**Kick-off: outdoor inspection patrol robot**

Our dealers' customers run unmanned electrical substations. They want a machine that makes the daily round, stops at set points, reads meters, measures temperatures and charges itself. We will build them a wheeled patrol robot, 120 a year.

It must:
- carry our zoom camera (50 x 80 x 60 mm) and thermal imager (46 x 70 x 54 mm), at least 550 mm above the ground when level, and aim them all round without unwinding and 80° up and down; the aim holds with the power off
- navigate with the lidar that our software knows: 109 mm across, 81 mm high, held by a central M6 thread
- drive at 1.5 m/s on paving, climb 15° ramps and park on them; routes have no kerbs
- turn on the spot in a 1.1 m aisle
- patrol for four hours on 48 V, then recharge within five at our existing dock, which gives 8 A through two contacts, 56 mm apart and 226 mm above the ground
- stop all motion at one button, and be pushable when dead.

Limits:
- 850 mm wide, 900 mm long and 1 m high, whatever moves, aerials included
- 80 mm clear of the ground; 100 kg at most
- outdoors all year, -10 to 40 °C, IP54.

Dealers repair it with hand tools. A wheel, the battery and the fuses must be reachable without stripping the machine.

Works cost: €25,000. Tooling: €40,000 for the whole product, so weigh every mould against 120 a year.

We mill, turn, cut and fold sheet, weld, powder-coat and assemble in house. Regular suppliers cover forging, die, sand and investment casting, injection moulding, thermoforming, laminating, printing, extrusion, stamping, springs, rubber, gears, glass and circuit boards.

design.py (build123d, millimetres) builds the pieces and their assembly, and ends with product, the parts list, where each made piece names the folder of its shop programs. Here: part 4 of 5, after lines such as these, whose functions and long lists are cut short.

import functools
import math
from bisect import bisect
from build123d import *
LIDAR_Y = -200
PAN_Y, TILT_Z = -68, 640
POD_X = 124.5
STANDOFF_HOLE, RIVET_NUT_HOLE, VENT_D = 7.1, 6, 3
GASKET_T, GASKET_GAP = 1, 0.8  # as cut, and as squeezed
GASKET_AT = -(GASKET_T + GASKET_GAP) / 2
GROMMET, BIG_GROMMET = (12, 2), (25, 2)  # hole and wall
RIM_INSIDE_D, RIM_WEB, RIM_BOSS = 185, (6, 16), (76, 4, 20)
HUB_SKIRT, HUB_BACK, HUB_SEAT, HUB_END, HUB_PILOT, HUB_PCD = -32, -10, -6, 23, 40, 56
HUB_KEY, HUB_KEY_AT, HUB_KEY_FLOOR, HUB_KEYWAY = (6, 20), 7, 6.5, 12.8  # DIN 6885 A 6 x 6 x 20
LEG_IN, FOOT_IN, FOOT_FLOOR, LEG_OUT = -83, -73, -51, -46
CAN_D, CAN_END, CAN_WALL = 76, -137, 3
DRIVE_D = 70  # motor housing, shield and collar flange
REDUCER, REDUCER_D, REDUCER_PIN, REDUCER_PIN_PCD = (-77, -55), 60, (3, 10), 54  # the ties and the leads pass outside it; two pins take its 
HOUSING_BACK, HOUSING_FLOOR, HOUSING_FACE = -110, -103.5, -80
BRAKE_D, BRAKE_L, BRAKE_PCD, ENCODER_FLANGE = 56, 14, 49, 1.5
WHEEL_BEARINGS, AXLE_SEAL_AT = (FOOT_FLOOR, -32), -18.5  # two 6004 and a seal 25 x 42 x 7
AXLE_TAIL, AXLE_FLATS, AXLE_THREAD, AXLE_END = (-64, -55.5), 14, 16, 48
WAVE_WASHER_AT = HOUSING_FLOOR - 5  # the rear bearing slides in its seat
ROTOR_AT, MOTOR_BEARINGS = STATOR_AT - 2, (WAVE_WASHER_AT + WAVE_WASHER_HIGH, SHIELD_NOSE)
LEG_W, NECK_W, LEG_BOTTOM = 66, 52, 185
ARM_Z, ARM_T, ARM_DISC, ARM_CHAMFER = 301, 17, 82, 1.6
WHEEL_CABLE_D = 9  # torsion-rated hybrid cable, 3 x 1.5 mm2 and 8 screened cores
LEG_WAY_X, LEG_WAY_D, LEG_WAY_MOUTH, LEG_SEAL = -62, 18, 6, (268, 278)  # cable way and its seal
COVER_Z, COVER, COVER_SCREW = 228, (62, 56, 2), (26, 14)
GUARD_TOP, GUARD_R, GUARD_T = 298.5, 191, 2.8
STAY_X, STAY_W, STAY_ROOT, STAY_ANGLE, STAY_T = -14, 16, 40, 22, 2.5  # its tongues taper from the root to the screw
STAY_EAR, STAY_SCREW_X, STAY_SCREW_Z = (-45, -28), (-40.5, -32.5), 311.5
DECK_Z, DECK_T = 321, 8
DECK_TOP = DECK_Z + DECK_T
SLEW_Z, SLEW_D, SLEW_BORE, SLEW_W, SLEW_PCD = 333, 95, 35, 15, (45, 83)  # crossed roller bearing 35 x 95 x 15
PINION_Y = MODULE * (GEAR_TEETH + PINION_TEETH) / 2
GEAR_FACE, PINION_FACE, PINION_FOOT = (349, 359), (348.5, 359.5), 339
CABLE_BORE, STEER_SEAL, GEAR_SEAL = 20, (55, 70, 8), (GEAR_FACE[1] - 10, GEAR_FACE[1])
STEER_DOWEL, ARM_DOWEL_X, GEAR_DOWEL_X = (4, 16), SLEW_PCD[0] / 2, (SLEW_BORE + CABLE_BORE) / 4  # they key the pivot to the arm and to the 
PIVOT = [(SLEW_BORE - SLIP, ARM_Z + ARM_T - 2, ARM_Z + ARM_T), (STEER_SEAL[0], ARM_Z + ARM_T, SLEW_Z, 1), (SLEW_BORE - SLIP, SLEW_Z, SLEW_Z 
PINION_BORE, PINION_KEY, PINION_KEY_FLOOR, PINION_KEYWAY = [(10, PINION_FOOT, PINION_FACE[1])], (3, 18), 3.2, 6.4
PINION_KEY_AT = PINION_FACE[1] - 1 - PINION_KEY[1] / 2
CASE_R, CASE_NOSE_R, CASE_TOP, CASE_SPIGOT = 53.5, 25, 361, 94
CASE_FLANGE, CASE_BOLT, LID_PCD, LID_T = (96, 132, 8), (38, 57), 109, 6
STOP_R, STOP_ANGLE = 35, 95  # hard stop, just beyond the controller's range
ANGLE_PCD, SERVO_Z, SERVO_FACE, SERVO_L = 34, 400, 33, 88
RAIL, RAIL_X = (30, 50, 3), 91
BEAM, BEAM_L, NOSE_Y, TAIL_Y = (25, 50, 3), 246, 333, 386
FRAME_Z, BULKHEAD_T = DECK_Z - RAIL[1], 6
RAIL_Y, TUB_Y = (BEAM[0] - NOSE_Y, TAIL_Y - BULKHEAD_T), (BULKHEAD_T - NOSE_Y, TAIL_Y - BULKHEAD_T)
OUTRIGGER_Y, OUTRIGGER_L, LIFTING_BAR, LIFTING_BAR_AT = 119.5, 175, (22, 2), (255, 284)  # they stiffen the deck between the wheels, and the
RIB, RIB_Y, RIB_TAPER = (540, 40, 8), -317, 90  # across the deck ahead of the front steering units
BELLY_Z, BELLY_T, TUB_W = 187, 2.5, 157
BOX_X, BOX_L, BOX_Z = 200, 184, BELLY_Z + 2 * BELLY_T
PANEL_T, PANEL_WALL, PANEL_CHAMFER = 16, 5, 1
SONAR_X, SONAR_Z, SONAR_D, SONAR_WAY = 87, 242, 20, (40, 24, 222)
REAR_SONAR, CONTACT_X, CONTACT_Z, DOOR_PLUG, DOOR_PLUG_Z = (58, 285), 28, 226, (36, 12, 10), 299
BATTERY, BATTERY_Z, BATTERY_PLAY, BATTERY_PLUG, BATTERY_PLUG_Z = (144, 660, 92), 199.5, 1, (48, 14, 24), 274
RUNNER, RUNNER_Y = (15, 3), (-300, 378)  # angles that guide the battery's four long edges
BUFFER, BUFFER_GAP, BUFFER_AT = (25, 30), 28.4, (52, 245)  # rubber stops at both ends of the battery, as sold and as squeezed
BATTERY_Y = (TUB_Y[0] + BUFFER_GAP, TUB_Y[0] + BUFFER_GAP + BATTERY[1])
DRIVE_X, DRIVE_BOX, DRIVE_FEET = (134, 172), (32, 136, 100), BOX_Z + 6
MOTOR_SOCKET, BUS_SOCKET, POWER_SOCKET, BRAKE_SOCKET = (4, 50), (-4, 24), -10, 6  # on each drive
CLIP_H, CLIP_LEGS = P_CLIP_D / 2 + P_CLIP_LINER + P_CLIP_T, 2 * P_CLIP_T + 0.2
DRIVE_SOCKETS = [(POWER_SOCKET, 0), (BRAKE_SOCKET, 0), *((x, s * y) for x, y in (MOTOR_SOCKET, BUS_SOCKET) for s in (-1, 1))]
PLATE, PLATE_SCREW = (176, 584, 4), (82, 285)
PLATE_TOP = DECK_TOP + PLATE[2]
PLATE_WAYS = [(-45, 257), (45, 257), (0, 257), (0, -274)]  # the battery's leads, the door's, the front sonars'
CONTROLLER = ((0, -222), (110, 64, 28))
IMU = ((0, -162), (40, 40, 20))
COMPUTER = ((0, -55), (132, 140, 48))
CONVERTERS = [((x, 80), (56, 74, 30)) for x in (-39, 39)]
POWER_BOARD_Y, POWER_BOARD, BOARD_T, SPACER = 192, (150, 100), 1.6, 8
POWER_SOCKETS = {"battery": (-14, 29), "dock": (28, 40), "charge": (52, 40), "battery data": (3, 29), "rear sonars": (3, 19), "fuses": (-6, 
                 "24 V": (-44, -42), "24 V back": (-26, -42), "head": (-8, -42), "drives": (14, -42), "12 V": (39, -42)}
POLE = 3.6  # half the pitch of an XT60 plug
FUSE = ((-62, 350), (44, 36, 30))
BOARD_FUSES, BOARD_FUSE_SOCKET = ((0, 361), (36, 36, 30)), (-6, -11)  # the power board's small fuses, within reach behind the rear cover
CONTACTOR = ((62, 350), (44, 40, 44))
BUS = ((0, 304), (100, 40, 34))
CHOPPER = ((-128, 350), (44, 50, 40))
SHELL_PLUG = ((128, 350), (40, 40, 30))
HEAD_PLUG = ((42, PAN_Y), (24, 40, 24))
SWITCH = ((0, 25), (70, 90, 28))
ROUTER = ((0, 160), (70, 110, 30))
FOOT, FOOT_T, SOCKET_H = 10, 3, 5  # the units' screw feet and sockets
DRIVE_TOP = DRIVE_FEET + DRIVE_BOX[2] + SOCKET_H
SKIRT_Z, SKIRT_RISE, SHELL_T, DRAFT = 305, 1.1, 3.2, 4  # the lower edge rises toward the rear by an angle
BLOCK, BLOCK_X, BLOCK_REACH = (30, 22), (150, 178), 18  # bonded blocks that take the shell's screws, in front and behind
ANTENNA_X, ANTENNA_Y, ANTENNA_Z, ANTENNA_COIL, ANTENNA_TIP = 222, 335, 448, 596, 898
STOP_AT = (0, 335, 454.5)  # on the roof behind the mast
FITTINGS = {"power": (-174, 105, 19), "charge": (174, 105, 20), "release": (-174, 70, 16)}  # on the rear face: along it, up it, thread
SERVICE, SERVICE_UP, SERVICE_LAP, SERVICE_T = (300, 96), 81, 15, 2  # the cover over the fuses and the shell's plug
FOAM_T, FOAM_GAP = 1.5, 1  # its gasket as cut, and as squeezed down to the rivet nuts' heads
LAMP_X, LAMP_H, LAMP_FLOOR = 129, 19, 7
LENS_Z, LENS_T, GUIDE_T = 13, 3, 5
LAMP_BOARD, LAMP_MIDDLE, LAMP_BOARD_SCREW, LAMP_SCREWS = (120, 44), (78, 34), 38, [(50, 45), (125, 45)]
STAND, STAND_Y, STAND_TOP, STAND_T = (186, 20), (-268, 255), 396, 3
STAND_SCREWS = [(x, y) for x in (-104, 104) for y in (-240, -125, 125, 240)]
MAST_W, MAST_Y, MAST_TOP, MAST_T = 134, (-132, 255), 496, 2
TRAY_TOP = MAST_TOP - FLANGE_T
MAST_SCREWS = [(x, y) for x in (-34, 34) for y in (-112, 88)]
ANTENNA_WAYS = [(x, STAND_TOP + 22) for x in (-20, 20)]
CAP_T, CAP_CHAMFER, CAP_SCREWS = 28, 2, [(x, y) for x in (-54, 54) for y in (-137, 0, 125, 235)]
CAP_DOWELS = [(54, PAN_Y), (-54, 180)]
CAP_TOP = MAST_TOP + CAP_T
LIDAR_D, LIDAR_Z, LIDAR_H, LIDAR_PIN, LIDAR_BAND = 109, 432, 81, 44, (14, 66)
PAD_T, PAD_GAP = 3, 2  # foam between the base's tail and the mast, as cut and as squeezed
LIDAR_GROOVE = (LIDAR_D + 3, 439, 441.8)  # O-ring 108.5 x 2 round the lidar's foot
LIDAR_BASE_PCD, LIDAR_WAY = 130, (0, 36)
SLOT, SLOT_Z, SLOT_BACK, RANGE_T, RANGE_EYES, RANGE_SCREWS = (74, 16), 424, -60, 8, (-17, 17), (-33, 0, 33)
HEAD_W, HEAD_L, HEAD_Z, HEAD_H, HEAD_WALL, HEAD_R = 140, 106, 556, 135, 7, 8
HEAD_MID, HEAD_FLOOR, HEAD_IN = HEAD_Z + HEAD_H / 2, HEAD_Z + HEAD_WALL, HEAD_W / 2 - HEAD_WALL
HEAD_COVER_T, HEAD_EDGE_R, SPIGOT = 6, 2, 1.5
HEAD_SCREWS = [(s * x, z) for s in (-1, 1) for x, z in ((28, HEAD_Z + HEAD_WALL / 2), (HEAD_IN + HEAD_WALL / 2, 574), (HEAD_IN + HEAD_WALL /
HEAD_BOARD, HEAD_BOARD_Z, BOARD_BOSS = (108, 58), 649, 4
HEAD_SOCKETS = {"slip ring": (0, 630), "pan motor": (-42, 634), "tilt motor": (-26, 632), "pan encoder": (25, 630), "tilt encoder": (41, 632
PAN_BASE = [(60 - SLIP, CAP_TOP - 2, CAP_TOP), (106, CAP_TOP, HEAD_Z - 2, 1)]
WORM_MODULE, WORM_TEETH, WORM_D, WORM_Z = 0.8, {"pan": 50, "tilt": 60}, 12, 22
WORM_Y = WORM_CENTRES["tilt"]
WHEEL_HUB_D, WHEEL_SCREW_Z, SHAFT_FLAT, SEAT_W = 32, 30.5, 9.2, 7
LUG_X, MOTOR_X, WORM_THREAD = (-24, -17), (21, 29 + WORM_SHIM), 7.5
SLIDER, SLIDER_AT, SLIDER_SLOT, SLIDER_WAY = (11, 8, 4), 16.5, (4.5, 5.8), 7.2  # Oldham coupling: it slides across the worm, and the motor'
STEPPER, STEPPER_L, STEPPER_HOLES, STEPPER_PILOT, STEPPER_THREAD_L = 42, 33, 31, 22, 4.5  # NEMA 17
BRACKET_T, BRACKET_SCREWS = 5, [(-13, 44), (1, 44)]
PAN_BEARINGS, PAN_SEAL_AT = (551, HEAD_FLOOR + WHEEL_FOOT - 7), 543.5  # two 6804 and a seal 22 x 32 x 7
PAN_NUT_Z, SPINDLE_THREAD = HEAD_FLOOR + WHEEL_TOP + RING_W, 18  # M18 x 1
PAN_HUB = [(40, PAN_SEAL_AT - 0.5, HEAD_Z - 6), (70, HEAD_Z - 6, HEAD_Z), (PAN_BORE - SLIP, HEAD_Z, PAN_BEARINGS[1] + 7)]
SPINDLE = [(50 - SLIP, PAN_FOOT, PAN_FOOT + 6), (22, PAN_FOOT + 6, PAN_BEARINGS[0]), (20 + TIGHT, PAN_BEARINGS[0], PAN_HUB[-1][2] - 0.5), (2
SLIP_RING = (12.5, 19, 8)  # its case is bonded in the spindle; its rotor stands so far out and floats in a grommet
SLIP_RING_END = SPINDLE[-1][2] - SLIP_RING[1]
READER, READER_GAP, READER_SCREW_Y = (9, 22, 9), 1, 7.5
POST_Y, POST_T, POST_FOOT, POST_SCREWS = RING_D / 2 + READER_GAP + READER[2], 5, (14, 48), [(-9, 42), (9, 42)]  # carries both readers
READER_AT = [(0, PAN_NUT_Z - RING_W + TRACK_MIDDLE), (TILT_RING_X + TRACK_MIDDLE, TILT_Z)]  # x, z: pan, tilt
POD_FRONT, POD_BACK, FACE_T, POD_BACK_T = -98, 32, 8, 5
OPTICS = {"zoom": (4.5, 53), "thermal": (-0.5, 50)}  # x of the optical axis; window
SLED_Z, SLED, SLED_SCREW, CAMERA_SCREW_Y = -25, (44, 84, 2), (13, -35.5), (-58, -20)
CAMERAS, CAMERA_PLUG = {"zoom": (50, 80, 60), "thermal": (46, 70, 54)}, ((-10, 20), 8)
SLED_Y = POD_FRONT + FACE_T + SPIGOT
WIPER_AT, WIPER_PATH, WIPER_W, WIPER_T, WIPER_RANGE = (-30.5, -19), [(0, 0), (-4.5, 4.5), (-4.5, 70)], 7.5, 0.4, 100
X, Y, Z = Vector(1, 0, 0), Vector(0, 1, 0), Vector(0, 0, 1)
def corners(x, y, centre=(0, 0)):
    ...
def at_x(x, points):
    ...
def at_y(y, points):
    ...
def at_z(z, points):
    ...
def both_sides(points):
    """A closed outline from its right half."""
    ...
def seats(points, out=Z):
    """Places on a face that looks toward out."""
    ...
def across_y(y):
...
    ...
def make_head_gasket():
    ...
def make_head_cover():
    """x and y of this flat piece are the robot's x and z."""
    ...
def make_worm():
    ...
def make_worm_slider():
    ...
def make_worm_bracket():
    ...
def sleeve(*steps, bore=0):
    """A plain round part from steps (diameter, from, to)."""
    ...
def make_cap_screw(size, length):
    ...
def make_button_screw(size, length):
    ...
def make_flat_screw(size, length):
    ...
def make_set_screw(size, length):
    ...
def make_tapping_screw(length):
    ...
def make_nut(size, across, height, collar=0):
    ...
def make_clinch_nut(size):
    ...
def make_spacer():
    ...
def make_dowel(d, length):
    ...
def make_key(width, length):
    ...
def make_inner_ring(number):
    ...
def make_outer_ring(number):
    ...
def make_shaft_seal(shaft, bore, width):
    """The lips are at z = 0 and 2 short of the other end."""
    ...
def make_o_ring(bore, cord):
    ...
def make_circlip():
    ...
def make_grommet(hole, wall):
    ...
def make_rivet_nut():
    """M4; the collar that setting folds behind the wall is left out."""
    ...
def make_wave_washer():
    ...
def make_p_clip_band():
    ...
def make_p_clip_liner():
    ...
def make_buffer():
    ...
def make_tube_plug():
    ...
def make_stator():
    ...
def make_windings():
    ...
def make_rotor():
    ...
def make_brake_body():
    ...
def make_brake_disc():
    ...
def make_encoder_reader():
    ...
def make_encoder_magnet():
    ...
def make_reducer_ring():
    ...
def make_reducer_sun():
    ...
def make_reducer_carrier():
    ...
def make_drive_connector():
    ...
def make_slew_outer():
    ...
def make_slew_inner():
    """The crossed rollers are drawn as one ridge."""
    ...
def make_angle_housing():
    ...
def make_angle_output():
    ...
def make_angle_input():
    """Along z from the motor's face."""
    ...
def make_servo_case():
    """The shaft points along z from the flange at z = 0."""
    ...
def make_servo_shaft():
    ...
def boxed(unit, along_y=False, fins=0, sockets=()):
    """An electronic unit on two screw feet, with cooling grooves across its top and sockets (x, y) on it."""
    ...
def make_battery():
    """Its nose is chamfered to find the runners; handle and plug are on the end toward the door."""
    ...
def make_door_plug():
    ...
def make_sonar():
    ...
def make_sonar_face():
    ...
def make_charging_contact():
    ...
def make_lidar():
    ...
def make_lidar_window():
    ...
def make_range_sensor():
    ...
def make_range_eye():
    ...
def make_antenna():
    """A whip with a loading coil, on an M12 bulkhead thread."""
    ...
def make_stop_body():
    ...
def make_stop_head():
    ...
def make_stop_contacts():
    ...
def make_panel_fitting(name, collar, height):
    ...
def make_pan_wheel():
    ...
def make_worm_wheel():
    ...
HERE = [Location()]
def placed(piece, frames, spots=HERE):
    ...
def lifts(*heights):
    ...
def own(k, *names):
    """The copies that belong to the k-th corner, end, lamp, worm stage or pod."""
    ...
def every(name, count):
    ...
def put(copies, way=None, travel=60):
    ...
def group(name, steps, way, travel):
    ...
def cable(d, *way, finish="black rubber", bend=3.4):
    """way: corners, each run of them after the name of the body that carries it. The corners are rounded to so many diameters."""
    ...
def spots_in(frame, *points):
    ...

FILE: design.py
# ================================================================ order of the body and the head
def frame_order():
    runners = lambda n: [own(k, "Battery runner")[n] for k in range(2)]
    front = [put(["Front panel-1"]), put(own(0, "Sonar", "Sonar face"), -Y)]
    return [put(["Deck-1"]), put(["Deck rib-1"], Z), *group("rails", [put(["Beam-1"]), put(every("Rail", 2), Y), put(runners(1), Z)], -Z, 60), put(every("Outrigger", 4), -Z), put(every("Lifting bar", 2), -Z),
            *group("tub", [put(["Belly tub-1"]), put(runners(0), Z, 100)], -Z, 100), put(["Bulkhead-1"], -Y), put(["Rear bulkhead-1"], Y),
            *(step for k, out in enumerate((X, -X)) for step in (put(own(k, "Side box"), -Z, 150), put(own(k, "Box wall"), out, 25))), put(every("Standoff", 8), -Z),
            put(["Tube plug-1", "Tube plug-3", "Tube plug-4"], X, 30), put(["Tube plug-2", "Tube plug-5", "Tube plug-6"], -X, 30), {"put": ["Deck seal-1"], "in_place": "wound"},
            put(own(0, "Battery buffer"), Y), put(["Panel gasket-1"], -Y), *group("front panel", front, -Y, 80), put(every("Panel screw", len(PANEL_HOLES)), -Y, 80)]


def battery_order():
    door = [put(["Rear panel-1"]), put(own(1, "Sonar", "Sonar face"), Y), put(every("Charging contact", 2), Y), put(["Door connector-1"], -Y), put(own(1, "Battery buffer"), -Y)]
    return [put(["Battery-1"], Y, 720), put(["Door gasket-1"], Y), *group("door", door, Y, 80), put(every("Door screw", len(DOOR_HOLES)), Y, 80)]


def electrics_order():
    plate = [put(["Electronics plate-1"]), put(every("Plate grommet", len(PLATE_WAYS)), Z), put(["Motion controller-1", "Inertial unit-1", "Computer-1", "24 V converter-1", "12 V converter-1"], Z), put(every("Unit screw", len(PLATE_UNIT_SCREWS)), Z),
             put(every("Board spacer", len(POWER_BOARD_HOLES)), Z), put(["Power board-1"], Z), put(every("Power board screw", len(POWER_BOARD_HOLES)), Z)]
    lidar = [put(["Lidar base-1"]), put(every("Lidar pin", 2), Z), put(["Lidar O-ring-1"], Z), put(["Lidar-1", "Lidar window-1"], Z), put(["Lidar screw-1"], -Z), put(["Range sensor-1", *every("Range sensor eye", 2)], -Y),
             put(every("Range sensor screw", len(RANGE_SCREWS)), -Y), put(["Mast pad-1"], Y)]
    tray = [put(["Mast tray-1"]), put(["Mast flange-1"], Z), put(every("Cap dowel", 2), Z), put(every("Tray grommet", 2), Y)]
    stand = [put(["Mast stand-1"]), put([*every("Stand nut", 4), *every("Mast unit nut", len(MAST_UNIT_SCREWS))], -Z, 80), *group("lidar", lidar, Z, 20), put(every("Lidar base screw", 4), -Z, 80),
             {"group": "tray", "steps": tray}, {"put": ["@tray"], "path": [[0, 15, 0], [0, 0, 140]]}, put(every("Tray screw", 4), Z, 120),
             put(["Ethernet switch-1", "Router-1"], Z, 120), {"put": ["Head connector-1"], "path": [[-10, 0, 0], [0, 0, 120]]}, put(every("Mast unit screw", len(MAST_UNIT_SCREWS)), Z, 120)]
    return [put(every("Servo drive", 4), Z, 260), put(every("Drive screw", 8), Z, 260),
            *(put(own(k, "P-clip band", "P-clip liner"), Z, 20) for k in range(len(CLIPS))), put(every("Clip washer", len(CLIPS)), Z, 20), put(every("Clip screw", len(CLIPS)), Z, 20),
            *group("electronics", plate, Z, 120), put(every("Plate screw", 6), Z, 120),
            put(["Fuse-1", "Contactor-1", "Bus block-1", "Brake chopper-1", "Shell connector-1", "Board fuse holder-1"], Z, 120), put(every("Deck unit screw", len(DECK_UNIT_SCREWS)), Z, 120),
            *group("mast", stand, Z, 120), put(every("Stand screw", 8), Z, 200)]


def shell_order():
    front, back = Plane(FRONT_WALL).z_dir, Plane(BACK_WALL).z_dir
    steps = [put(["Shell-1"])]
    for k, place in enumerate(BLOCKS):
        steps += group(f"block {k + 1}", [put(own(k, "Shell block")), put(own(k, "Shell insert"), -Z)], -Z, 60)
    for k, housing in enumerate(("Right lamp housing-1", "Left lamp housing-1")):
        lamp = [put([housing]), put(own(k, "Lamp board"), front), put(own(k, "Lamp board screw"), front), put(own(k, "Light guide"), front), put(own(k, "Lamp lens"), front)]
        steps += [put(own(k, "Lamp gasket"), front), *group(f"lamp {k + 1}", lamp, front, 30), put(own(k, "Lamp screw"), -front, 30)]
    steps += [put(every("Antenna", 2), Z), put(every("Antenna nut", 2), -Z), put(["Stop button body-1", "Stop button head-1"], Z), put(["Stop button nut-1"], -Z), put(["Stop button contacts-1"], -Z),
              put(["Power button-1", "Charge socket-1", "Release socket-1"], back), put(["Power button nut-1", "Charge socket nut-1", "Release socket nut-1"], -back),
              put(every("Service nut", len(SERVICE_SCREWS)), back), {"put": ["Mast seal-1"], "in_place": "wound"}]
    return [*group("shell", steps, Z, 260), put(every("Shell screw", len(BLOCKS)), -Z, 30),  # the shell's plug goes in through the service opening
            put(["Service gasket-1"], back), put(["Service cover-1"], back), put(every("Service screw", len(SERVICE_SCREWS)), back)]


def worm_stage(k, way):
    along, across, up = (getattr(Plane(WORM_STAGES[k]), name) for name in ("x_dir", "y_dir", "z_dir"))
    screws = own(k, "Stepper screw")
    steps = [put(own(k, "Worm bracket")), put(own(k, "Worm tail bearing inner", "Worm tail bearing outer"), along), put(own(k, "Worm"), along), put(own(k, "Worm slider"), across), put(own(k, "Worm bearing inner", "Worm bearing outer"), along),
             put(own(k, "Worm shim"), along), put(own(k, "Stepper", "Stepper shaft"), along), put(screws[:2] + screws[3:], -along), {"put": screws[2:3], "path": [list(along * -12.5), list(across * 20)]}]
    return [*group(f"worm stage {k + 1}", steps, across, 60), put(own(k, "Bracket screw"), way)]


def pod_order(k):
    out, side, optic = (X, -X)[k], ("Right", "Left")[k], ("Zoom", "Thermal")[k]
    face = [put([f"{optic} faceplate-1"]), put([f"{optic} window-1", *every(("Pod lamp", "Microphone")[k], 2)], -Y), put(own(k, "Camera sled"), Y), put(own(k, "Sled screw"), Y, 100),
            put([f"{optic} camera-1"], Y, 120), put(own(k, "Camera screw"), -Z)]
    if not k:
        face += [put(["Wiper motor-1", "Wiper shaft-1"], Y, 120), *group("wiper", [put(["Wiper arm-1"]), put(["Wiper blade-1"], Y)], -Y, 20), put(["Wiper washer-1"], -Y), put(["Wiper nut-1"], -Y)]
    body = [put([f"{side} pod body-1"]), put(own(k, "Tilt stop pin"), -out), {"put": own(k, "Pod hub"), "path": [list(out * 10), [0, 70, 0]]}, put(own(k, "Pod hub screw"), -out), put(own(k, "Pod vent"), out)]
    return [*group(f"{side} pod", body, out, 40), put(own(k, "Pod set screw"), -Y, 120), put(own(k, "Pod gasket")[:1], -Y), *group(f"{side} face", face, -Y, 130), put(own(k, "Faceplate screw"), -Y),
            put(own(k, "Pod gasket")[1:], Y), put(own(k, "Pod back"), Y), put(own(k, "Pod back screw"), Y)]


def head_order():
    hub = [put(["Pan hub-1"]), put(own(0, "Pan bearing inner", "Pan bearing outer"), -Z), put(["Pan spacer-1"], Z), put(own(1, "Pan bearing inner", "Pan bearing outer"), Z), put(["Pan seal-1"], -Z)]
    bridge = [put(["Sensor bridge-1"]), put(every("Bridge nut", 2), -X, 20), put(["Bridge grommet-1"], Z)]
    post = [put(["Reader post-1"]), put(every("Ring reader", 2), -Y), put(every("Reader screw", 4), Y)]
    shaft = [put(["Tilt shaft-1"]), put(["Worm wheel-1"], -X, 90), put(["Wheel set screw-2"], -Y), put(["Encoder ring-2"], X, 90), put(["Tilt shim-1"], X, 90)]
    from_behind = lambda *copies: {"put": list(copies), "path": [[0, 0, 32], [0, 100, 0]]}
    steps = [put(["Head housing-1"]), *group("pan hub", hub, -Z, 40), put(every("Pan hub screw", 4), -Z), put(["Pan spindle-1"], -Z, 90), from_behind("Pan wheel-1"), put(["Wheel set screw-1"], Y),
             from_behind("Encoder ring-1"), from_behind("Spindle nut-1"), from_behind("Slip ring case-1", "Slip ring rotor-1"), {"group": "bridge", "steps": bridge}, from_behind("@bridge"), put(every("Bridge screw", 2), X),
             *worm_stage(0, -Z), *group("tilt shaft", shaft, -X, 200)]
    for k, out in enumerate((X, -X)):  # a sleeve through the seal's empty seat presses the bearing on by its inner ring, with the shaft's far end backed
        housing = [put(own(k, "Tilt housing")), put(own(k, "Tilt bearing inner", "Tilt bearing outer"), -out)]
        steps += [*group(f"tilt housing {k + 1}", housing, out, 70), put(own(k, "Tilt housing screw"), out), put(own(k, "Tilt seal"), out)]
    steps += [*worm_stage(1, -X), *group("readers", post, Y, 60), put(every("Post screw", 2), -Z), put(["Pan base-1"], -Z), put(every("Spindle screw", 4), -Z), *pod_order(0), *pod_order(1),
              put(["Head gasket-1"], -Y), *group("front cover", [put(["Head cover-1"]), put(["Head board-1"], Y), put(every("Head board screw", 4), Y)], -Y, 70), put(own(0, "Head cover screw"), -Y),
              put(["Head gasket-2"], Y), put(["Head cover-2"], Y), put(own(1, "Head cover screw"), Y), put(["Mast cap-1"], -Z), put(every("Pan base screw", 4), -Z), put(["Mast gasket-1"], -Z)]
    return [*group("head", steps, Z, 60), put(every("Cap screw", len(CAP_SCREWS)), Z, 24)]  # its lead is plugged in while it hangs over the mast


# ================================================================ harness of the body and the head
def body_cables():
    red, grey, blue, low = "red rubber", "grey rubber", "blue rubber", DECK_TOP + CLIP_H
    top_of = lambda unit, x=0, y=0, z=None: [(unit[0][0] + x, unit[0][1] + y, height) for height in (DECK_TOP + unit[1][2] + SOCKET_H, z)]
    down_to = lambda socket, z, aside=0: [(POWER_SOCKETS[socket][0] + aside, POWER_BOARD_Y + POWER_SOCKETS[socket][1], height) for height in (z, PLATE_TOP + SPACER + BOARD_T)]
    up_from = lambda socket, z: down_to(socket, z)[::-1]
    from_battery = lambda x: [(x, BATTERY_Y[1] + BATTERY_PLUG[1] / 2, z) for z in (BATTERY_PLUG_Z + BATTERY_PLUG[2] / 2, 308)]
    fitting = lambda name, *depths: spots_in(BACK_WALL, *((*FITTINGS[name][:2], -depth) for depth in (28, *depths)))
    (minus_x, way_y), (plus_x, _) = PLATE_WAYS[1], PLATE_WAYS[0]
    (plug_x, plug_y), (_, plug_l, _) = SHELL_PLUG
    plug_face, door_in = plug_y - plug_l / 2, TAIL_Y + GASKET_GAP
    door_plug, head_x, head_face = door_in + PANEL_T - PANEL_WALL - DOOR_PLUG[2], HEAD_PLUG[0][0], HEAD_PLUG[0][0] - HEAD_PLUG[1][0] / 2
    door_slack = lambda x: [(x, door_plug, DOOR_PLUG_Z), (x, 345, DOOR_PLUG_Z), (x - 50, 345, DOOR_PLUG_Z), (x - 50, 305, DOOR_PLUG_Z), (x, 305, DOOR_PLUG_Z)]
    to_head = lambda y, z: [(10, PAN_Y + y, 386), (10, PAN_Y + y, z), (head_face, PAN_Y + y, z)]
    runs = [
        cable(6, *from_battery(-14), (plus_x, 300, 308), (plus_x, way_y, 308), (plus_x, way_y, 388), *top_of(FUSE, -10, z=388)[::-1], finish=red),  # battery, fuse
        cable(6, (-40, 337, 345), (40, 337, 345), finish=red),  # fuse, contactor
        cable(6, *up_from("fuses", 386), *top_of(BOARD_FUSES, *BOARD_FUSE_SOCKET, 386)[::-1]),  # power board, its fuses
        cable(6, *top_of(CONTACTOR, -10, -8, 400), *top_of(BUS, 8, z=400)[::-1], finish=red),  # contactor, bus
        cable(6, *from_battery(14), (minus_x, 300, 308), (minus_x, way_y, 308), (minus_x, way_y, 390), *top_of(BUS, 24, z=390)[::-1]),  # battery, bus
        cable(3, *from_battery(0), (0, way_y + 6, 308), (0, way_y + 6, 378), *down_to("battery data", 378), finish=grey),  # the battery's CAN
        cable(4, *top_of(FUSE, 12, z=382), *down_to("battery", 382, POLE), finish=red),  # 15 A fuse, power board
        cable(4, *top_of(BUS, -22, z=386), *down_to("battery", 386, -POLE)),  # bus, power board
        cable(7, *top_of(CHOPPER, z=400), *top_of(BUS, -38, z=400)[::-1], finish="orange rubber"),  # chopper, bus
        cable(5, (72, 330, 368), (72, 270, 368), *down_to("contactor", 368)),  # coil, auxiliary contact and precharge
        cable(3, *door_slack(8), (0, way_y + 20, DOOR_PLUG_Z), (0, way_y - 6, DOOR_PLUG_Z), (0, way_y - 6, 362), *down_to("rear sonars", 362)),  # door connector, power board
        cable(5, (plug_x - 12, plug_face, 354), (plug_x - 12, 296, 358), (82, 268, 376), *down_to("shell", 376), finish="yellow rubber"),  # shell connector: stop, power button, release
        cable(5, (plug_x - 4, plug_face, 354), (plug_x - 4, 290, 358), (66, 262, 384), *down_to("charge", 384)),  # shell connector: charge
        cable(4, (plug_x + 12, plug_face, 354), (plug_x + 12, 280, 356), (98, 250, 356), (98, -200, 362), (85, -215, 360), (55, -215, 356)),  # shell connector: lamps
        cable(4, (0, STOP_AT[1] + 19, STOP_AT[2] - 36), (0, 372, STOP_AT[2] - 36), (100, 372, 400), *top_of(SHELL_PLUG, -10, 10, 400)[::-1], finish="yellow rubber"),  # stop button
        cable(3, *fitting("power", 44), *top_of(SHELL_PLUG, 10, -10, 404)[::-1]),  # power button
        cable(3, *fitting("release", 44), (152, 342, 388), *top_of(SHELL_PLUG, 10, 10, 388)[::-1]),  # brake release
        cable(5, *fitting("charge", 78), (60, 306, 412), *top_of(SHELL_PLUG, -10, -10, 405)[::-1]),  # charge socket
        cable(5, *up_from("controller", 364), (-82, 135, 364), (-82, -215, 354), (-55, -215, 354), finish=grey),  # power board, controller
        cable(3, (-39, 55, 368), (-39, 55, 379), (-39, 15, 379)),  # 24 V, computer
        cable(4, (-39, 55, 368), (-39, 55, 386), *down_to("24 V back", 386)),  # 24 V, back to the power board
        cable(4, *up_from("head", 386), (-4, 0, 386), *to_head(0, 416)),  # 24 V and the 24 V that the stop button cuts, head connector
        cable(3, (39, 55, 368), (39, 55, 386), (-8, -56, 386), (-8, -56, 412), (-8, -20, 412)),  # 12 V, switch
        cable(3, (35, -190, 350), (35, -140, 350), (35, -140, 386), (10, -105, 386), *to_head(-8, 416), finish=grey),  # CAN: controller, head connector
        cable(3, (-16, -56, 381), (-16, -56, 412), (-16, -20, 412), finish=blue),  # computer, switch
        cable(4, (4, -20, 416), (4, PAN_Y + 10, 416), (head_face, PAN_Y + 10, 416), finish=blue),  # switch, head connector: two pairs for each camera
        cable(6, (0, PAN_Y, SLIP_RING_END), (0, PAN_Y, 455), (0, 30, 455), (head_x, 30, 455), (head_x, PAN_Y, 455), (head_x, PAN_Y, 427)),  # slip ring, head connector, with a loop to lift the head
        cable(4, (20, 55, 431), (20, 55, 462), (20, 112, 462), (20, 112, 433), finish=blue),  # switch, router
        cable(3, (-20, 55, 431), (-20, 55, 455), (-20, 112, 455), (-20, 112, 433)),  # 12 V, on from the switch's terminals to the router
        cable(5, (0, LIDAR_Y + LIDAR_WAY[1], LIDAR_Z), (0, LIDAR_Y + LIDAR_WAY[1], 370), (0, -125, 370)),  # lidar, computer
        cable(3, *((RANGE_EYES[1], y, SLOT_Z - 4) for y in (LIDAR_Y + SLOT_BACK, -240)), (RANGE_EYES[1], -240, 366)),  # range sensor, controller
        cable(3, (12, -162, 358), (12, -162, 386), (12, -204, 386), (12, -204, 366)),  # inertial unit, controller
        cable(4, (-35, -190, 350), (-35, -125, 350), finish=blue),  # controller, computer
    ]
    for s, converter, way in zip((-1, 1), ("24 V", "12 V"), ANTENNA_WAYS):
        link, next_link = (s * (x + BUS_SOCKET[0]) for x in DRIVE_X)
        lamp = spots_in(FRONT_WALL, *((s * (LAMP_X + LAMP_MIDDLE[0]), LAMP_MIDDLE[1], z) for z in (-20, GASKET_GAP + LAMP_FLOOR)))
        for x, y, reach in zip(DRIVE_X, (291, 316), (146, 152)):
            runs += [cable(4.5, (s * 50, y + core, 343), (s * 85, y + core, 343), *((s * (x + POWER_SOCKET + core), v, low) for v in (y + core, 0)), (s * (x + POWER_SOCKET + core), 0, DRIVE_TOP), finish=colour)
                     for core, colour in ((-2.25, "black rubber"), (2.25, red))]  # bus, drive: 6 mm2 each
            runs.append(cable(3, *up_from("drives", 366), (s * 70, reach, 366), (s * (x + BRAKE_SOCKET + 8), reach, 366), (s * (x + BRAKE_SOCKET), 0, 360), (s * (x + BRAKE_SOCKET), 0, DRIVE_TOP)))  # 24 V for logic, brakes and release
        runs += [
            cable(4, (s * 55, -200, 355), (s * 99, -200, 355), (s * 99, -150, 355), (link, -90, 355), (link, -BUS_SOCKET[1], 355), (link, -BUS_SOCKET[1], DRIVE_TOP), finish=grey),  # CAN and enable
            cable(4, (link, BUS_SOCKET[1], DRIVE_TOP), (link, BUS_SOCKET[1], 320), (next_link, BUS_SOCKET[1], 320), (next_link, BUS_SOCKET[1], DRIVE_TOP), finish=grey),
            cable(3, *up_from(converter, 381), (s * 39, 105, 381), (s * 39, 105, 368)),  # power board, converter
            cable(3, *((s * CONTACT_X, y, z) for y, z in ((door_in, CONTACT_Z), (376, CONTACT_Z), (376, 255), (392, 275))), (s * 30, 392, DOOR_PLUG_Z - 3), (s * DOOR_PLUG[0] / 2, 392, DOOR_PLUG_Z - 3)),  # charging contact
            cable(2.5, (s * (REAR_SONAR[0] - 8), 394, REAR_SONAR[1] + 6), (s * 36, 394, DOOR_PLUG_Z + 3), (s * DOOR_PLUG[0] / 2, 394, DOOR_PLUG_Z + 3)),  # rear sonar
            cable(3, *door_slack(s * 2), (s * 6, way_y + 20, DOOR_PLUG_Z), (s * 6, way_y, DOOR_PLUG_Z), (s * 6, way_y, 370), *down_to("dock", 370, s * POLE)),  # door connector, dock socket
            cable(3, (s * 77, -340.5, SONAR_Z), (s * 52, -340.5, 226), (s * 12, -340.5, SONAR_WAY[2]), (s * 12, -303.3, SONAR_WAY[2]), (s * 4, -303.3, 260), (s * 4, -303.3, 303), (s * 4, -271, 303), (s * 4, -271, 350), (s * 4, -254, 350)),  # front sonar
            cable(2.5, *top_of(SHELL_PLUG, s * 10, -10, 418), (s * 150, 270, 425), (s * 150, -180, 410), (s * 170, -300, 381), (lamp[0].X, -333, 375), *lamp),  # lamp, along the shell's roof
            cable(3, *at_y(215, [way]), *at_y(285, [way]), (plug_x + 2 + 2 * s, 285, 385), (plug_x + 4 + 2 * s, 305, 356), (plug_x + 4 + 2 * s, plug_face, 356)),  # router, shell connector
            cable(3, *top_of(SHELL_PLUG, s * 10, 10, 424), (s * 60, 379, 410) if s < 0 else (175, 350, 424), (s * ANTENNA_X, ANTENNA_Y, 424), (s * ANTENNA_X, ANTENNA_Y, ANTENNA_Z - 12)),  # antenna
        ]
    return runs

def head_cables():
    at = functools.partial(spots_in, HEAD)
    out_of = lambda socket, y: at_y(BOARD_BOSS + BOARD_T - HEAD_L / 2, [HEAD_SOCKETS[socket]]) + at_y(y, [HEAD_SOCKETS[socket]])
    runs = [
        cable(3, "head", *at((0, 0, SPINDLE[-1][2] + SLIP_RING[2]), (0, 0, 627.3), *out_of("slip ring", -30)[::-1])),  # slip ring
        cable(3, "head", *at(*out_of("pan motor", -31), (-42, -31, HEAD_FLOOR + WORM_Z + STEPPER / 2))),  # pan motor
        cable(3, "head", *at(*out_of("tilt motor", -32), (-26, -20, 616), (-27, -3, 608.5), (-34, WORM_Y - STEPPER / 2, 602))),  # tilt motor
        cable(2, "head", *at(*out_of("pan encoder", -34), (26, -26, 606), (26, POST_Y - READER[2] / 2, 606), (READER[1] / 2, POST_Y - READER[2] / 2, READER_AT[0][1]))),  # pan encoder
        cable(2, "head", *at(*out_of("tilt encoder", -30), (READER_AT[1][0], -21, 619), (READER_AT[1][0], POST_Y - READER[2] / 2, 619), (READER_AT[1][0], POST_Y - READER[2] / 2, TILT_Z - READER[1] / 2))),  # tilt encoder
        cable(3, "cameras", *spots_in(HEAD * PODS[0], (-20.5, -35, WIPER_AT[1]), (WIPER_AT[0], -35, WIPER_AT[1]), (WIPER_AT[0], SLED_Y + 38, WIPER_AT[1]))),  # wiper
    ]
    for s, pod, (optic, (x, _)) in zip((1, -1), PODS, OPTICS.items()):
        loop = (s * 4, 5, HEAD_SOCKETS[optic][1]), (s * 4, -28, HEAD_SOCKETS[optic][1])  # slack for the tilt
        runs.append(cable(3.5, "head", *at(*out_of(optic, 5), *loop, (s * 4, -28, TILT_Z)), "cameras", *at((s * 4, 0, TILT_Z), (s * (POD_X - 8) + x, 0, TILT_Z))))
        runs += [cable(2, "cameras", *spots_in(HEAD * pod, (x + px * 0.7, -55, SLED_Z + CAMERAS[optic][2]), (px, -55, pz), (px, POD_FRONT + 18, pz))) for px, pz in PORTS]
    return runs


if __name__ == "__main__":
    ANGLE_INPUT = [Plane((0, PINION_Y + SERVO_FACE, SERVO_Z), x_dir=X, z_dir=-Y).location]
    LEG_COVERS = [leg * Plane((LEG_IN - GASKET_GAP, 0, COVER_Z), x_dir=Y, z_dir=-X).location for leg in LEGS]
    PANELS = [end * across_y(-y - GASKET_GAP).location for end, y in zip(ENDS, (NOSE_Y, TAIL_Y))]
    SONARS = [panel * Pos(s * x, z, PANEL_T) for panel, (x, z) in zip(PANELS, ((SONAR_X, SONAR_Z), REAR_SONAR)) for s in (-1, 1)]
    LAMPS = [FRONT_WALL * Pos(s * LAMP_X, 0, GASKET_GAP) for s in (1, -1)]
    LAMP_BOARDS = [lamp * Pos(s * LAMP_MIDDLE[0], LAMP_MIDDLE[1], LAMP_FLOOR) for lamp, s in zip(LAMPS, (1, -1))]
    BUTTONS = {"stop": [Pos(STOP_AT)], **{name: [BACK_WALL * Pos(x, up)] for name, (x, up, _) in FITTINGS.items()}}
    ANTENNAS = [Pos(s * ANTENNA_X, ANTENNA_Y, ANTENNA_Z) for s in (1, -1)]
    LIDAR, RANGE = [Pos(0, LIDAR_Y)], [Pos(0, LIDAR_Y, SLOT_Z) * across_y(SLOT_BACK).location]
    ON_HEAD, STAGES, TILTS = [HEAD], [HEAD * stage for stage in WORM_STAGES], [HEAD * side for side in ON_TILT]
    WORMS, MOTOR_FACE = [stage * ON_WORM for stage in STAGES], [Pos(0, 0, MOTOR_X[1]) * Rot(0, 180, 0)]
    COVERS = [HEAD * end * across_y(-HEAD_L / 2).location for end in ENDS]
    ON_PODS = [HEAD * pod for pod in PODS]
    FACES = [pod * across_y(POD_FRONT + FACE_T).location for pod in ON_PODS]
    BACKS = [pod * ENDS[1] * across_y(POD_BACK_T - POD_BACK).location for pod in ON_PODS]
    SLEDS = [pod * Pos(x, 0) for pod, (x, _) in zip(ON_PODS, OPTICS.values())]
    WIPER = [FACES[0] * Pos(*WIPER_AT, -SPIGOT)]
    READERS = [HEAD * Plane((x, POST_Y, z), x_dir=way, z_dir=-Y).location for (x, z), way in zip(READER_AT, (Z, X))]
    WHEELS = [HEAD * Pos(0, 0, HEAD_FLOOR) * Rot(0, 0, 180), STAGES[1]]
    TRAY_FLOOR, BOARD_TOP = STAND_TOP + MAST_T, PLATE_TOP + SPACER + BOARD_T
    BOARD_SPOTS = [(x, POWER_BOARD_Y + y) for x, y in POWER_BOARD_HOLES]
    OUTRIGGERS, RAIL_OUT = (-OUTRIGGER_Y, OUTRIGGER_Y), RAIL_X + RAIL[0] / 2
    TUBE_ENDS = [*((s, BEAM_L / 2, BEAM[0] / 2 - NOSE_Y) for s in (1, -1)), *((s, RAIL_OUT + OUTRIGGER_L, y) for s in (1, -1) for y in OUTRIGGERS)]
    RUNNERS = [Pos(TUB_W / 2 - BELLY_T, 0, BATTERY_Z - RUNNER[1]) * Rot(0, 0, 180), Pos(TUB_W / 2 - BELLY_T, 0, BATTERY_Z + BATTERY[2] + BATTERY_PLAY + RUNNER[1]) * Rot(0, 180, 0)]

    def flipped(z, thickness):
        """Places of a flat piece in the right lamp and, turned over, in the left one."""
        return [LAMPS[0] * Pos(0, 0, z), LAMPS[1] * Pos(0, 0, z + thickness) * Rot(0, 180, 0)]

    assembly = Compound(children=[
        *placed(make_deck(), HERE),  # Deck
        *placed(make_deck_seal(), HERE),  # Deck seal
        *placed(make_deck_rib(), lifts(DECK_TOP), [across_y(RIB_Y).location]),  # Deck rib
        *placed(make_rail(), [Pos(0, sum(RAIL_Y) / 2) * side for side in SIDES], [Pos(RAIL_X, 0, FRAME_Z)]),  # Rail
        *placed(make_beam(), [Pos(0, BEAM[0] / 2 - NOSE_Y, FRAME_Z) * Rot(0, 0, 90)]),  # Beam
        *placed(make_outrigger(), SIDES, [Pos(RAIL_OUT + OUTRIGGER_L / 2, y, FRAME_Z) * Rot(0, 0, 90) for y in OUTRIGGERS]),  # Outrigger
        *placed(make_lifting_bar(), SIDES, [Pos(LIFTING_BAR_AT[0], 0, LIFTING_BAR_AT[1])]),  # Lifting bar
        *placed(make_tube_plug(), [Plane((s * x, y, FRAME_Z + BEAM[1] / 2), x_dir=Y, z_dir=X * s).location for s, x, y in TUBE_ENDS]),  # Tube plug
        *placed(make_belly_tub(), HERE),  # Belly tub
        *placed(make_battery_runner(), [Pos(0, sum(RUNNER_Y) / 2) * side for side in SIDES], RUNNERS),  # Battery runner
        *placed(make_side_box(), SIDES),  # Side box
        *placed(make_box_wall(), SIDES, [Plane.YZ.offset(BOX_X - BELLY_T).location]),  # Box wall
        *placed(make_bulkhead(), [across_y(TUB_Y[0]).location]),  # Bulkhead
        *placed(make_rear_bulkhead(), [across_y(TAIL_Y).location]),  # Rear bulkhead
        *placed(sleeve((STANDOFF_HOLE, 0, 6), bore=4), SIDES, seats(at_z(BOX_Z, DRIVE_SCREWS))),  # Standoff
        *placed(make_panel_gasket(), PANELS[:1], lifts(GASKET_AT)),  # Panel gasket
        *placed(make_front_panel(), PANELS[:1]),  # Front panel
        *placed(make_cap_screw(4, 16), PANELS[:1], seats(at_z(PANEL_T - 5.5, PANEL_HOLES))),  # Panel screw
        *placed(make_door_gasket(), PANELS[1:], lifts(GASKET_AT)),  # Door gasket
        *placed(make_rear_panel(), PANELS[1:]),  # Rear panel
        *placed(make_cap_screw(4, 16), PANELS[1:], seats(at_z(PANEL_T - 5.5, DOOR_HOLES))),  # Door screw
        *placed(make_door_plug(), PANELS[1:], [Pos(0, DOOR_PLUG_Z, PANEL_T - PANEL_WALL)]),  # Door connector
        *placed(make_sonar(), SONARS),  # Sonar
        *placed(make_sonar_face(), SONARS),  # Sonar face
        *placed(make_charging_contact(), PANELS[1:], [Pos(x, CONTACT_Z, PANEL_T) for x in (-CONTACT_X, CONTACT_X)]),  # Charging contact

        *placed(make_tyre(), AXLES),  # Tyre
        *placed(make_rim(), AXLES),  # Rim
        *placed(make_cap_screw(6, 25), AXLES, seats(at_z(RIM_BOSS[2], WHEEL_BOLTS))),  # Wheel bolt
        *placed(make_hub(), AXLES),  # Hub
        *placed(make_key(*HUB_KEY), AXLES, [Pos(HUB_KEY_FLOOR, 0, HUB_KEY_AT)]),  # Hub key
        *placed(make_axle(), AXLES),  # Axle
        *placed(sleeve((30, 0, 3), bore=17), AXLES, lifts(HUB_END)),  # Axle washer
        *placed(make_nut(AXLE_THREAD, 24, 19.6, 4.8), AXLES, lifts(HUB_END + 3)),  # Axle nut
        *placed(make_circlip(), AXLES, lifts(FOOT_FLOOR - 1.2)),  # Circlip
        *placed(make_inner_ring(6004), AXLES, lifts(*WHEEL_BEARINGS)),  # Wheel bearing inner
        *placed(make_outer_ring(6004), AXLES, lifts(*WHEEL_BEARINGS)),  # Wheel bearing outer
        *placed(make_shaft_seal(25, 42, 7), AXLES, [Pos(0, 0, AXLE_SEAL_AT + 7) * Rot(180, 0, 0)]),  # Axle seal
        *placed(make_collar(), AXLES),  # Collar
        *placed(make_reducer_ring(), AXLES),  # Reducer ring
        *placed(make_dowel(*REDUCER_PIN), AXLES, seats(at_z(FOOT_FLOOR - 0.3, REDUCER_PINS), -Z)),  # Reducer pin
        *placed(make_reducer_sun(), AXLES),  # Reducer sun
        *placed(make_reducer_carrier(), AXLES),  # Reducer carrier
        *placed(make_motor_shield(), AXLES),  # Motor shield
        *placed(make_motor_housing(), AXLES),  # Motor housing
        *placed(make_inner_ring(688), AXLES, lifts(*MOTOR_BEARINGS)),  # Motor bearing inner
        *placed(make_outer_ring(688), AXLES, lifts(*MOTOR_BEARINGS)),  # Motor bearing outer
        *placed(make_wave_washer(), AXLES, lifts(WAVE_WASHER_AT)),  # Wave washer
        *placed(make_stator(), AXLES),  # Stator
        *placed(make_windings(), AXLES),  # Windings
        *placed(make_rotor(), AXLES),  # Rotor
        *placed(make_rotor_shaft(), AXLES),  # Rotor shaft
        *placed(make_brake_body(), AXLES),  # Brake body
        *placed(make_brake_disc(), AXLES),  # Brake disc
        *placed(make_encoder_reader(), AXLES),  # Encoder reader
        *placed(make_encoder_magnet(), AXLES),  # Encoder magnet
        *placed(make_cap_screw(3, 20), AXLES, seats(at_z(HOUSING_BACK - BRAKE_L - ENCODER_FLANGE, BRAKE_SCREWS), -Z)),  # Brake screw
        *placed(make_cap_screw(3, 40), AXLES, seats(at_z(LEG_OUT, TIES))),  # Tie screw
        *placed(make_motor_can(), AXLES),  # Motor can
        *placed(make_o_ring(DRIVE_D, 1.5), AXLES, lifts(FOOT_IN - 0.6)),  # Can O-ring
        *placed(make_flat_screw(3, 35), AXLES, seats(at_z(CAN_END, CAN_SCREWS), -Z)),  # Can screw

        *placed(make_leg(), LEGS),  # Leg
        *placed(make_drive_connector(), LEGS),  # Drive connector
        *placed(make_cap_screw(3, 8), LEGS, seats([Vector(p) - X * 2 for p in PLUG_SCREWS], -X)),  # Connector screw
        *placed(sleeve((LEG_WAY_D + 1.6, *LEG_SEAL), bore=WHEEL_CABLE_D), LEGS, [Pos(LEG_WAY_X, 0)]),  # Leg cable seal
        *placed(make_leg_gasket(), LEG_COVERS, lifts(GASKET_AT)),  # Leg gasket
        *placed(make_leg_cover(), LEG_COVERS),  # Leg cover
        *placed(make_button_screw(4, 10), LEGS, seats(at_x(LEG_IN - GASKET_GAP - COVER[2], COVER_SCREWS), -X)),  # Leg cover screw
        *placed(make_steering_arm(), LEGS),  # Steering arm
        *placed(make_cap_screw(8, 25), LEGS, seats(at_z(ARM_Z + ARM_T - 8.5, LEG_BOLTS))),  # Leg bolt
        *placed(make_dowel(5, 16), LEGS, seats(at_z(ARM_Z - 7.5, LEG_DOWELS))),  # Leg dowel
        *placed(make_guard_stay(), LEGS),  # Guard stay
        *placed(make_button_screw(3, 8), LEGS, [seat for s in (-1, 1) for seat in seats([(x, s * (LEG_W / 2 + STAY_T), STAY_SCREW_Z) for x in STAY_SCREW_X], Y * s)]),  # Stay screw
        *placed(make_mudguard(), LEGS),  # Mudguard
        *placed(make_cap_screw(4, 12), LEGS, [stay * Pos(0, 0, STAY_T) for stay in STAY_PLACES]),  # Mudguard screw
        *placed(make_nut(4, 7, 5, 1.8), LEGS, [stay * Pos(0, 0, -GUARD_T - 0.03) * Rot(180, 0, 0) for stay in STAY_PLACES]),  # Mudguard nut

        *placed(make_pivot(), LEGS),  # Pivot
        *placed(make_dowel(*STEER_DOWEL), LEGS, [Pos(x, 0, z - STEER_DOWEL[1] / 2) for x, z in ((ARM_DOWEL_X, ARM_Z + ARM_T), (GEAR_DOWEL_X, PIVOT[-1][2]))]),  # Pivot dowel
        *placed(make_cap_screw(4, 35), CASES, seats(at_z(ARM_Z + 4.5, PIVOT_SCREWS), -Z)),  # Pivot screw
        *placed(make_shaft_seal(*STEER_SEAL), CASES, lifts(DECK_Z + 1)),  # Steering seal
        *placed(make_slew_outer(), CASES, lifts(SLEW_Z)),  # Slewing ring outer
        *placed(make_slew_inner(), CASES, lifts(SLEW_Z)),  # Slewing ring inner
        *placed(make_cap_screw(4, 20), CASES, seats(at_z(SLEW_Z + SLEW_W - 4.4, SLEW_SCREWS))),  # Slewing ring screw
        *placed(make_steering_gear(), CASES),  # Steering gear
        *placed(make_cap_screw(4, 12), CASES, seats(at_z(GEAR_FACE[1] - 4.5, PIVOT_SCREWS))),  # Gear screw
        *placed(sleeve((CABLE_BORE + 1.6, *GEAR_SEAL), bore=WHEEL_CABLE_D), CASES),  # Gear cable seal
        *placed(make_dowel(6, 14), CASES, [Pos(0, -STOP_R, GEAR_FACE[0])]),  # Stop pin
        *placed(make_steering_pinion(), CASES, [Pos(0, PINION_Y)]),  # Steering pinion
        *placed(make_key(*PINION_KEY), CASES, [Pos(PINION_KEY_FLOOR, PINION_Y, PINION_KEY_AT)]),  # Pinion key
        *placed(sleeve((12, 0, 1), bore=4.3), CASES, [Pos(0, PINION_Y, PINION_FOOT - 1)]),  # Pinion washer
        *placed(make_button_screw(4, 10), CASES, seats([(0, PINION_Y, PINION_FOOT - 1)], -Z)),  # Pinion screw
        *placed(make_gear_case(), CASES),  # Gear case
        *placed(make_cap_screw(6, 16), CASES, seats(at_z(DECK_TOP + CASE_FLANGE[2], CASE_BOLTS))),  # Case bolt
        *placed(make_gear_lid(), CASES),  # Gear lid
        *placed(make_cap_screw(4, 14), CASES, seats(at_z(CASE_TOP + LID_T, LID_SCREWS))),  # Lid screw
        *placed(make_grommet(*BIG_GROMMET), CASES, lifts(CASE_TOP + LID_T - BIG_GROMMET[1])),  # Lid grommet
        *placed(make_angle_housing(), CASES),  # Angle gear housing
        *placed(make_angle_output(), CASES, [Pos(0, PINION_Y)]),  # Angle gear output
        *placed(make_angle_input(), CASES, ANGLE_INPUT),  # Angle gear input
        *placed(make_flat_screw(4, 12), CASES, seats(at_z(CASE_TOP, ANGLE_SCREWS), -Z)),  # Angle gear screw
        *placed(make_servo_case(), CASES, ANGLE_INPUT),  # Servo case
        *placed(make_servo_shaft(), CASES, ANGLE_INPUT),  # Servo shaft
        *placed(make_cap_screw(4, 12), CASES, seats(at_y(PINION_Y + SERVO_FACE + 5, SERVO_SCREWS), Y)),  # Servo screw

        *placed(make_battery(), HERE),  # Battery
        *placed(make_buffer(), [*seats(at_y(TUB_Y[0], BUFFERS), Y), *seats(at_y(BATTERY_Y[1] + BUFFER_GAP, BUFFERS), -Y)]),  # Battery buffer
        *placed(boxed((None, DRIVE_BOX), True, 0, DRIVE_SOCKETS), SIDES, [Pos(x, 0, DRIVE_FEET) for x in DRIVE_X]),  # Servo drive
        *placed(make_cap_screw(4, 8), SIDES, seats(at_z(DRIVE_FEET + FOOT_T, DRIVE_SCREWS))),  # Drive screw
        *placed(make_p_clip_band(), CLIP_PLACES),  # P-clip band
        *placed(make_p_clip_liner(), CLIP_PLACES),  # P-clip liner
        *placed(sleeve((10, 0, 1), bore=5.3), seats(at_z(DECK_TOP + CLIP_LEGS, CLIP_SCREWS))),  # Clip washer
        *placed(make_cap_screw(5, 10), seats(at_z(DECK_TOP + CLIP_LEGS + 1, CLIP_SCREWS))),  # Clip screw
        *placed(make_electronics_plate(), lifts(DECK_TOP)),  # Electronics plate
        *placed(make_cap_screw(5, 10), seats(at_z(PLATE_TOP, PLATE_SCREWS))),  # Plate screw
        *placed(make_grommet(BIG_GROMMET[0], PLATE[2]), seats(at_z(DECK_TOP, PLATE_WAYS))),  # Plate grommet
        *placed(boxed(CONTROLLER, sockets=[(RANGE_EYES[1], -18), (12, 18)]), [Pos(*CONTROLLER[0], PLATE_TOP)]),  # Motion controller
        *placed(boxed(IMU, sockets=[(12, 0)]), [Pos(*IMU[0], PLATE_TOP)]),  # Inertial unit
        *placed(boxed(COMPUTER, fins=16), [Pos(*COMPUTER[0], PLATE_TOP)]),  # Computer
        *placed(boxed(CONVERTERS[0], fins=4, sockets=[(0, -25), (0, 25)]), [Pos(*CONVERTERS[0][0], PLATE_TOP)]),  # 24 V converter
        *placed(boxed(CONVERTERS[1], fins=4, sockets=[(0, -25), (0, 25)]), [Pos(*CONVERTERS[1][0], PLATE_TOP)]),  # 12 V converter
        *placed(make_cap_screw(4, 8), seats(at_z(PLATE_TOP + FOOT_T, PLATE_UNIT_SCREWS))),  # Unit screw
        *placed(make_spacer(), seats(at_z(PLATE_TOP, BOARD_SPOTS))),  # Board spacer
        *placed(make_power_board(), [Pos(0, POWER_BOARD_Y, PLATE_TOP + SPACER)]),  # Power board
        *placed(make_cap_screw(3, 6), seats(at_z(BOARD_TOP, BOARD_SPOTS))),  # Power board screw
        *placed(boxed(FUSE, sockets=[(-10, 0), (12, 0)]), [Pos(*FUSE[0], DECK_TOP)]),  # Fuse
        *placed(boxed(CONTACTOR, sockets=[(-10, -8)]), [Pos(*CONTACTOR[0], DECK_TOP)]),  # Contactor
        *placed(boxed(BUS, sockets=[(x, 0) for x in (-38, -22, 8, 24)]), [Pos(*BUS[0], DECK_TOP)]),  # Bus block
        *placed(boxed(CHOPPER, sockets=[(0, 0)]), [Pos(*CHOPPER[0], DECK_TOP)]),  # Brake chopper
        *placed(boxed(SHELL_PLUG, sockets=corners(10, 10)), [Pos(*SHELL_PLUG[0], DECK_TOP)]),  # Shell connector
        *placed(boxed(BOARD_FUSES, sockets=[BOARD_FUSE_SOCKET]), [Pos(*BOARD_FUSES[0], DECK_TOP)]),  # Board fuse holder
        *placed(make_cap_screw(4, 10), seats(at_z(DECK_TOP + FOOT_T, DECK_UNIT_SCREWS))),  # Deck unit screw

        *placed(make_shell(), HERE),  # Shell
        *placed(make_shell_block(), BLOCKS),  # Shell block
        *placed(sleeve((6, -8, 0), bore=5), BLOCKS, seats([(0, BLOCK_REACH, 0)], -Z)),  # Shell insert
        *placed(make_cap_screw(5, 16), seats(at_z(DECK_Z, SHELL_SCREWS), -Z)),  # Shell screw
        *placed(make_rivet_nut(), [SERVICE_PLACE], seats(at_z(0, SERVICE_SCREWS))),  # Service nut
        *placed(make_service_gasket(), [SERVICE_PLACE], lifts((FOAM_GAP - FOAM_T) / 2)),  # Service gasket
        *placed(make_service_cover(), [SERVICE_PLACE], lifts(FOAM_GAP)),  # Service cover
        *placed(make_button_screw(4, 14), [SERVICE_PLACE], seats(at_z(FOAM_GAP + SERVICE_T, SERVICE_SCREWS))),  # Service screw
        *placed(make_lamp_gasket(), flipped(GASKET_AT, GASKET_T)),  # Lamp gasket
        *placed(make_right_lamp_housing(), LAMPS[:1]),  # Right lamp housing
        *placed(make_left_lamp_housing(), LAMPS[1:]),  # Left lamp housing
        *placed(make_lamp_board(), LAMP_BOARDS),  # Lamp board
        *placed(make_tapping_screw(8), LAMP_BOARDS, seats(at_z(BOARD_T, LAMP_BOARD_HOLES))),  # Lamp board screw
        *placed(make_lamp_lens(), flipped(LENS_Z, LENS_T)),  # Lamp lens
        *placed(make_light_guide(), flipped(LENS_Z + LENS_T - GUIDE_T, GUIDE_T)),  # Light guide
        *placed(make_tapping_screw(10), [FRONT_WALL], seats([(s * (LAMP_X + x), y, -SHELL_T) for s in (1, -1) for x, y in LAMP_SCREWS], -Z)),  # Lamp screw
        *placed(make_antenna(), ANTENNAS),  # Antenna
        *placed(make_nut(12, 15, 2.5), ANTENNAS, lifts(-SHELL_T - 2.5)),  # Antenna nut
        *placed(make_stop_body(), BUTTONS["stop"]),  # Stop button body
        *placed(make_stop_head(), BUTTONS["stop"]),  # Stop button head
        *placed(make_stop_contacts(), BUTTONS["stop"]),  # Stop button contacts
        *placed(sleeve((29, -6, 0), bore=22), BUTTONS["stop"], lifts(-SHELL_T)),  # Stop button nut
        *placed(make_panel_fitting("power", 22, 2), BUTTONS["power"]),  # Power button
        *placed(make_nut(19, 22, 2.5), BUTTONS["power"], lifts(-SHELL_T - 2.5)),  # Power button nut
        *placed(make_panel_fitting("charge", 26, 12), BUTTONS["charge"]),  # Charge socket
        *placed(make_nut(20, 24, 3), BUTTONS["charge"], lifts(-SHELL_T - 3)),  # Charge socket nut
        *placed(make_panel_fitting("release", 20, 10), BUTTONS["release"]),  # Release socket
        *placed(make_nut(16, 19, 3), BUTTONS["release"], lifts(-SHELL_T - 3)),  # Release socket nut

        *placed(make_mast_stand(), HERE),  # Mast stand
        *placed(make_cap_screw(5, 10), seats(at_z(DECK_TOP + STAND_T, STAND_SCREWS))),  # Stand screw
        *placed(make_clinch_nut(5), seats(at_z(STAND_TOP - STAND_T, MAST_SCREWS), -Z)),  # Stand nut

        *placed(make_clinch_nut(4), seats(at_z(STAND_TOP - STAND_T, MAST_UNIT_SCREWS), -Z)),  # Mast unit nut
        *placed(make_mast_tray(), HERE),  # Mast tray
        *placed(make_mast_flange(), lifts(TRAY_TOP)),  # Mast flange
        *placed(make_dowel(5, 16), seats(at_z(TRAY_TOP, CAP_DOWELS))),  # Cap dowel
        *placed(make_mast_pad(), lifts(STAND_TOP), [across_y(MAST_Y[0] + (PAD_T - PAD_GAP) / 2).location]),  # Mast pad
        *placed(make_cap_screw(5, 8), seats(at_z(TRAY_FLOOR, MAST_SCREWS))),  # Tray screw
        *placed(make_grommet(*GROMMET), seats(at_y(MAST_Y[1], ANTENNA_WAYS), -Y)),  # Tray grommet
        *placed(boxed(SWITCH, True, sockets=both_sides([(20, 30)])), [Pos(*SWITCH[0], TRAY_FLOOR)]),  # Ethernet switch
        *placed(boxed(ROUTER, True, 10, both_sides([(20, -48)])), [Pos(*ROUTER[0], TRAY_FLOOR)]),  # Router
        *placed(boxed(HEAD_PLUG, True, sockets=[(0, 0)]), [Pos(*HEAD_PLUG[0], TRAY_FLOOR)]),  # Head connector
        *placed(make_cap_screw(4, 12), seats(at_z(TRAY_FLOOR + FOOT_T, MAST_UNIT_SCREWS))),  # Mast unit screw
        *placed(make_mast_seal(), HERE),  # Mast seal
        *placed(make_mast_gasket(), lifts(MAST_TOP + GASKET_GAP + GASKET_AT)),  # Mast gasket
        *placed(make_mast_cap(), HERE),  # Mast cap
        *placed(make_cap_screw(5, 20), seats(at_z(CAP_TOP - 14, CAP_SCREWS))),  # Cap screw
        *placed(make_lidar_base(), LIDAR),  # Lidar base
        *placed(make_cap_screw(5, 12), LIDAR, seats(at_z(STAND_TOP - STAND_T, LIDAR_BASE_SCREWS), -Z)),  # Lidar base screw
        *placed(make_o_ring(LIDAR_D - 0.5, 2), LIDAR, lifts(sum(LIDAR_GROOVE[1:]) / 2)),  # Lidar O-ring
        *placed(make_lidar(), LIDAR, lifts(LIDAR_Z)),  # Lidar
        *placed(make_lidar_window(), LIDAR, lifts(LIDAR_Z)),  # Lidar window
        *placed(make_dowel(4, 12), LIDAR, seats(at_z(LIDAR_Z - 7, LIDAR_PINS))),  # Lidar pin
        *placed(make_cap_screw(6, 16), LIDAR, seats([(0, 0, LIDAR_Z - 7)], -Z)),  # Lidar screw
        *placed(make_range_sensor(), RANGE),  # Range sensor
        *placed(make_range_eye(), RANGE, [Pos(x, 0, RANGE_T - 1) for x in RANGE_EYES]),  # Range sensor eye
        *placed(make_button_screw(3, 12), RANGE, [Pos(x, 0, RANGE_T) for x in RANGE_SCREWS]),  # Range sensor screw

        *placed(make_pan_base(), ON_HEAD),  # Pan base
        *placed(make_cap_screw(6, 20), ON_HEAD, seats(at_z(MAST_TOP + 18, PAN_BASE_SCREWS), -Z)),  # Pan base screw
        *placed(make_pan_spindle(), ON_HEAD),  # Pan spindle
        *placed(make_cap_screw(4, 12), ON_HEAD, seats(at_z(PAN_BASE[0][1] + 7.5, SPINDLE_SCREWS), -Z)),  # Spindle screw
        *placed(make_nut(SPINDLE_THREAD, 24, 3), ON_HEAD, lifts(PAN_NUT_Z)),  # Spindle nut
        *placed(make_pan_spacer(), ON_HEAD),  # Pan spacer
        *placed(make_pan_hub(), ON_HEAD),  # Pan hub
        *placed(make_cap_screw(4, 12), ON_HEAD, seats(at_z(PAN_HUB[1][1], PAN_HUB_SCREWS), -Z)),  # Pan hub screw
        *placed(make_inner_ring(6804), ON_HEAD, lifts(*PAN_BEARINGS)),  # Pan bearing inner
        *placed(make_outer_ring(6804), ON_HEAD, lifts(*PAN_BEARINGS)),  # Pan bearing outer
        *placed(make_shaft_seal(22, 32, 7), ON_HEAD, lifts(PAN_SEAL_AT)),  # Pan seal
        *placed(make_head_housing(), ON_HEAD),  # Head housing
        *placed(make_head_gasket(), COVERS, lifts(GASKET_AT)),  # Head gasket
        *placed(make_head_cover(), COVERS),  # Head cover
        *placed(make_cap_screw(3, 10), COVERS, seats(at_z(HEAD_COVER_T - 3, HEAD_SCREWS))),  # Head cover screw
        *placed(make_head_board(), COVERS[:1], [Pos(0, HEAD_BOARD_Z, -BOARD_BOSS) * Rot(0, 180, 0)]),  # Head board
        *placed(make_cap_screw(3, 6), COVERS[:1], seats(at_z(-BOARD_BOSS - BOARD_T, HEAD_POSTS), -Z)),  # Head board screw
        *placed(make_pan_wheel(), WHEELS[:1]),  # Pan wheel
        *placed(make_worm_wheel(), WHEELS[1:]),  # Worm wheel
        *placed(make_set_screw(5, 6), WHEELS, seats([(0, -SHAFT_FLAT - 6, WHEEL_SCREW_Z)], -Y)),  # Wheel set screw
        *placed(make_worm_bracket(), STAGES),  # Worm bracket
        *placed(make_button_screw(4, 12), STAGES, seats(at_z(-HEAD_WALL, BRACKET_SCREWS), -Z)),  # Bracket screw
        *placed(make_worm(), WORMS),  # Worm
        *placed(make_worm_slider(), WORMS, lifts(SLIDER_AT)),  # Worm slider
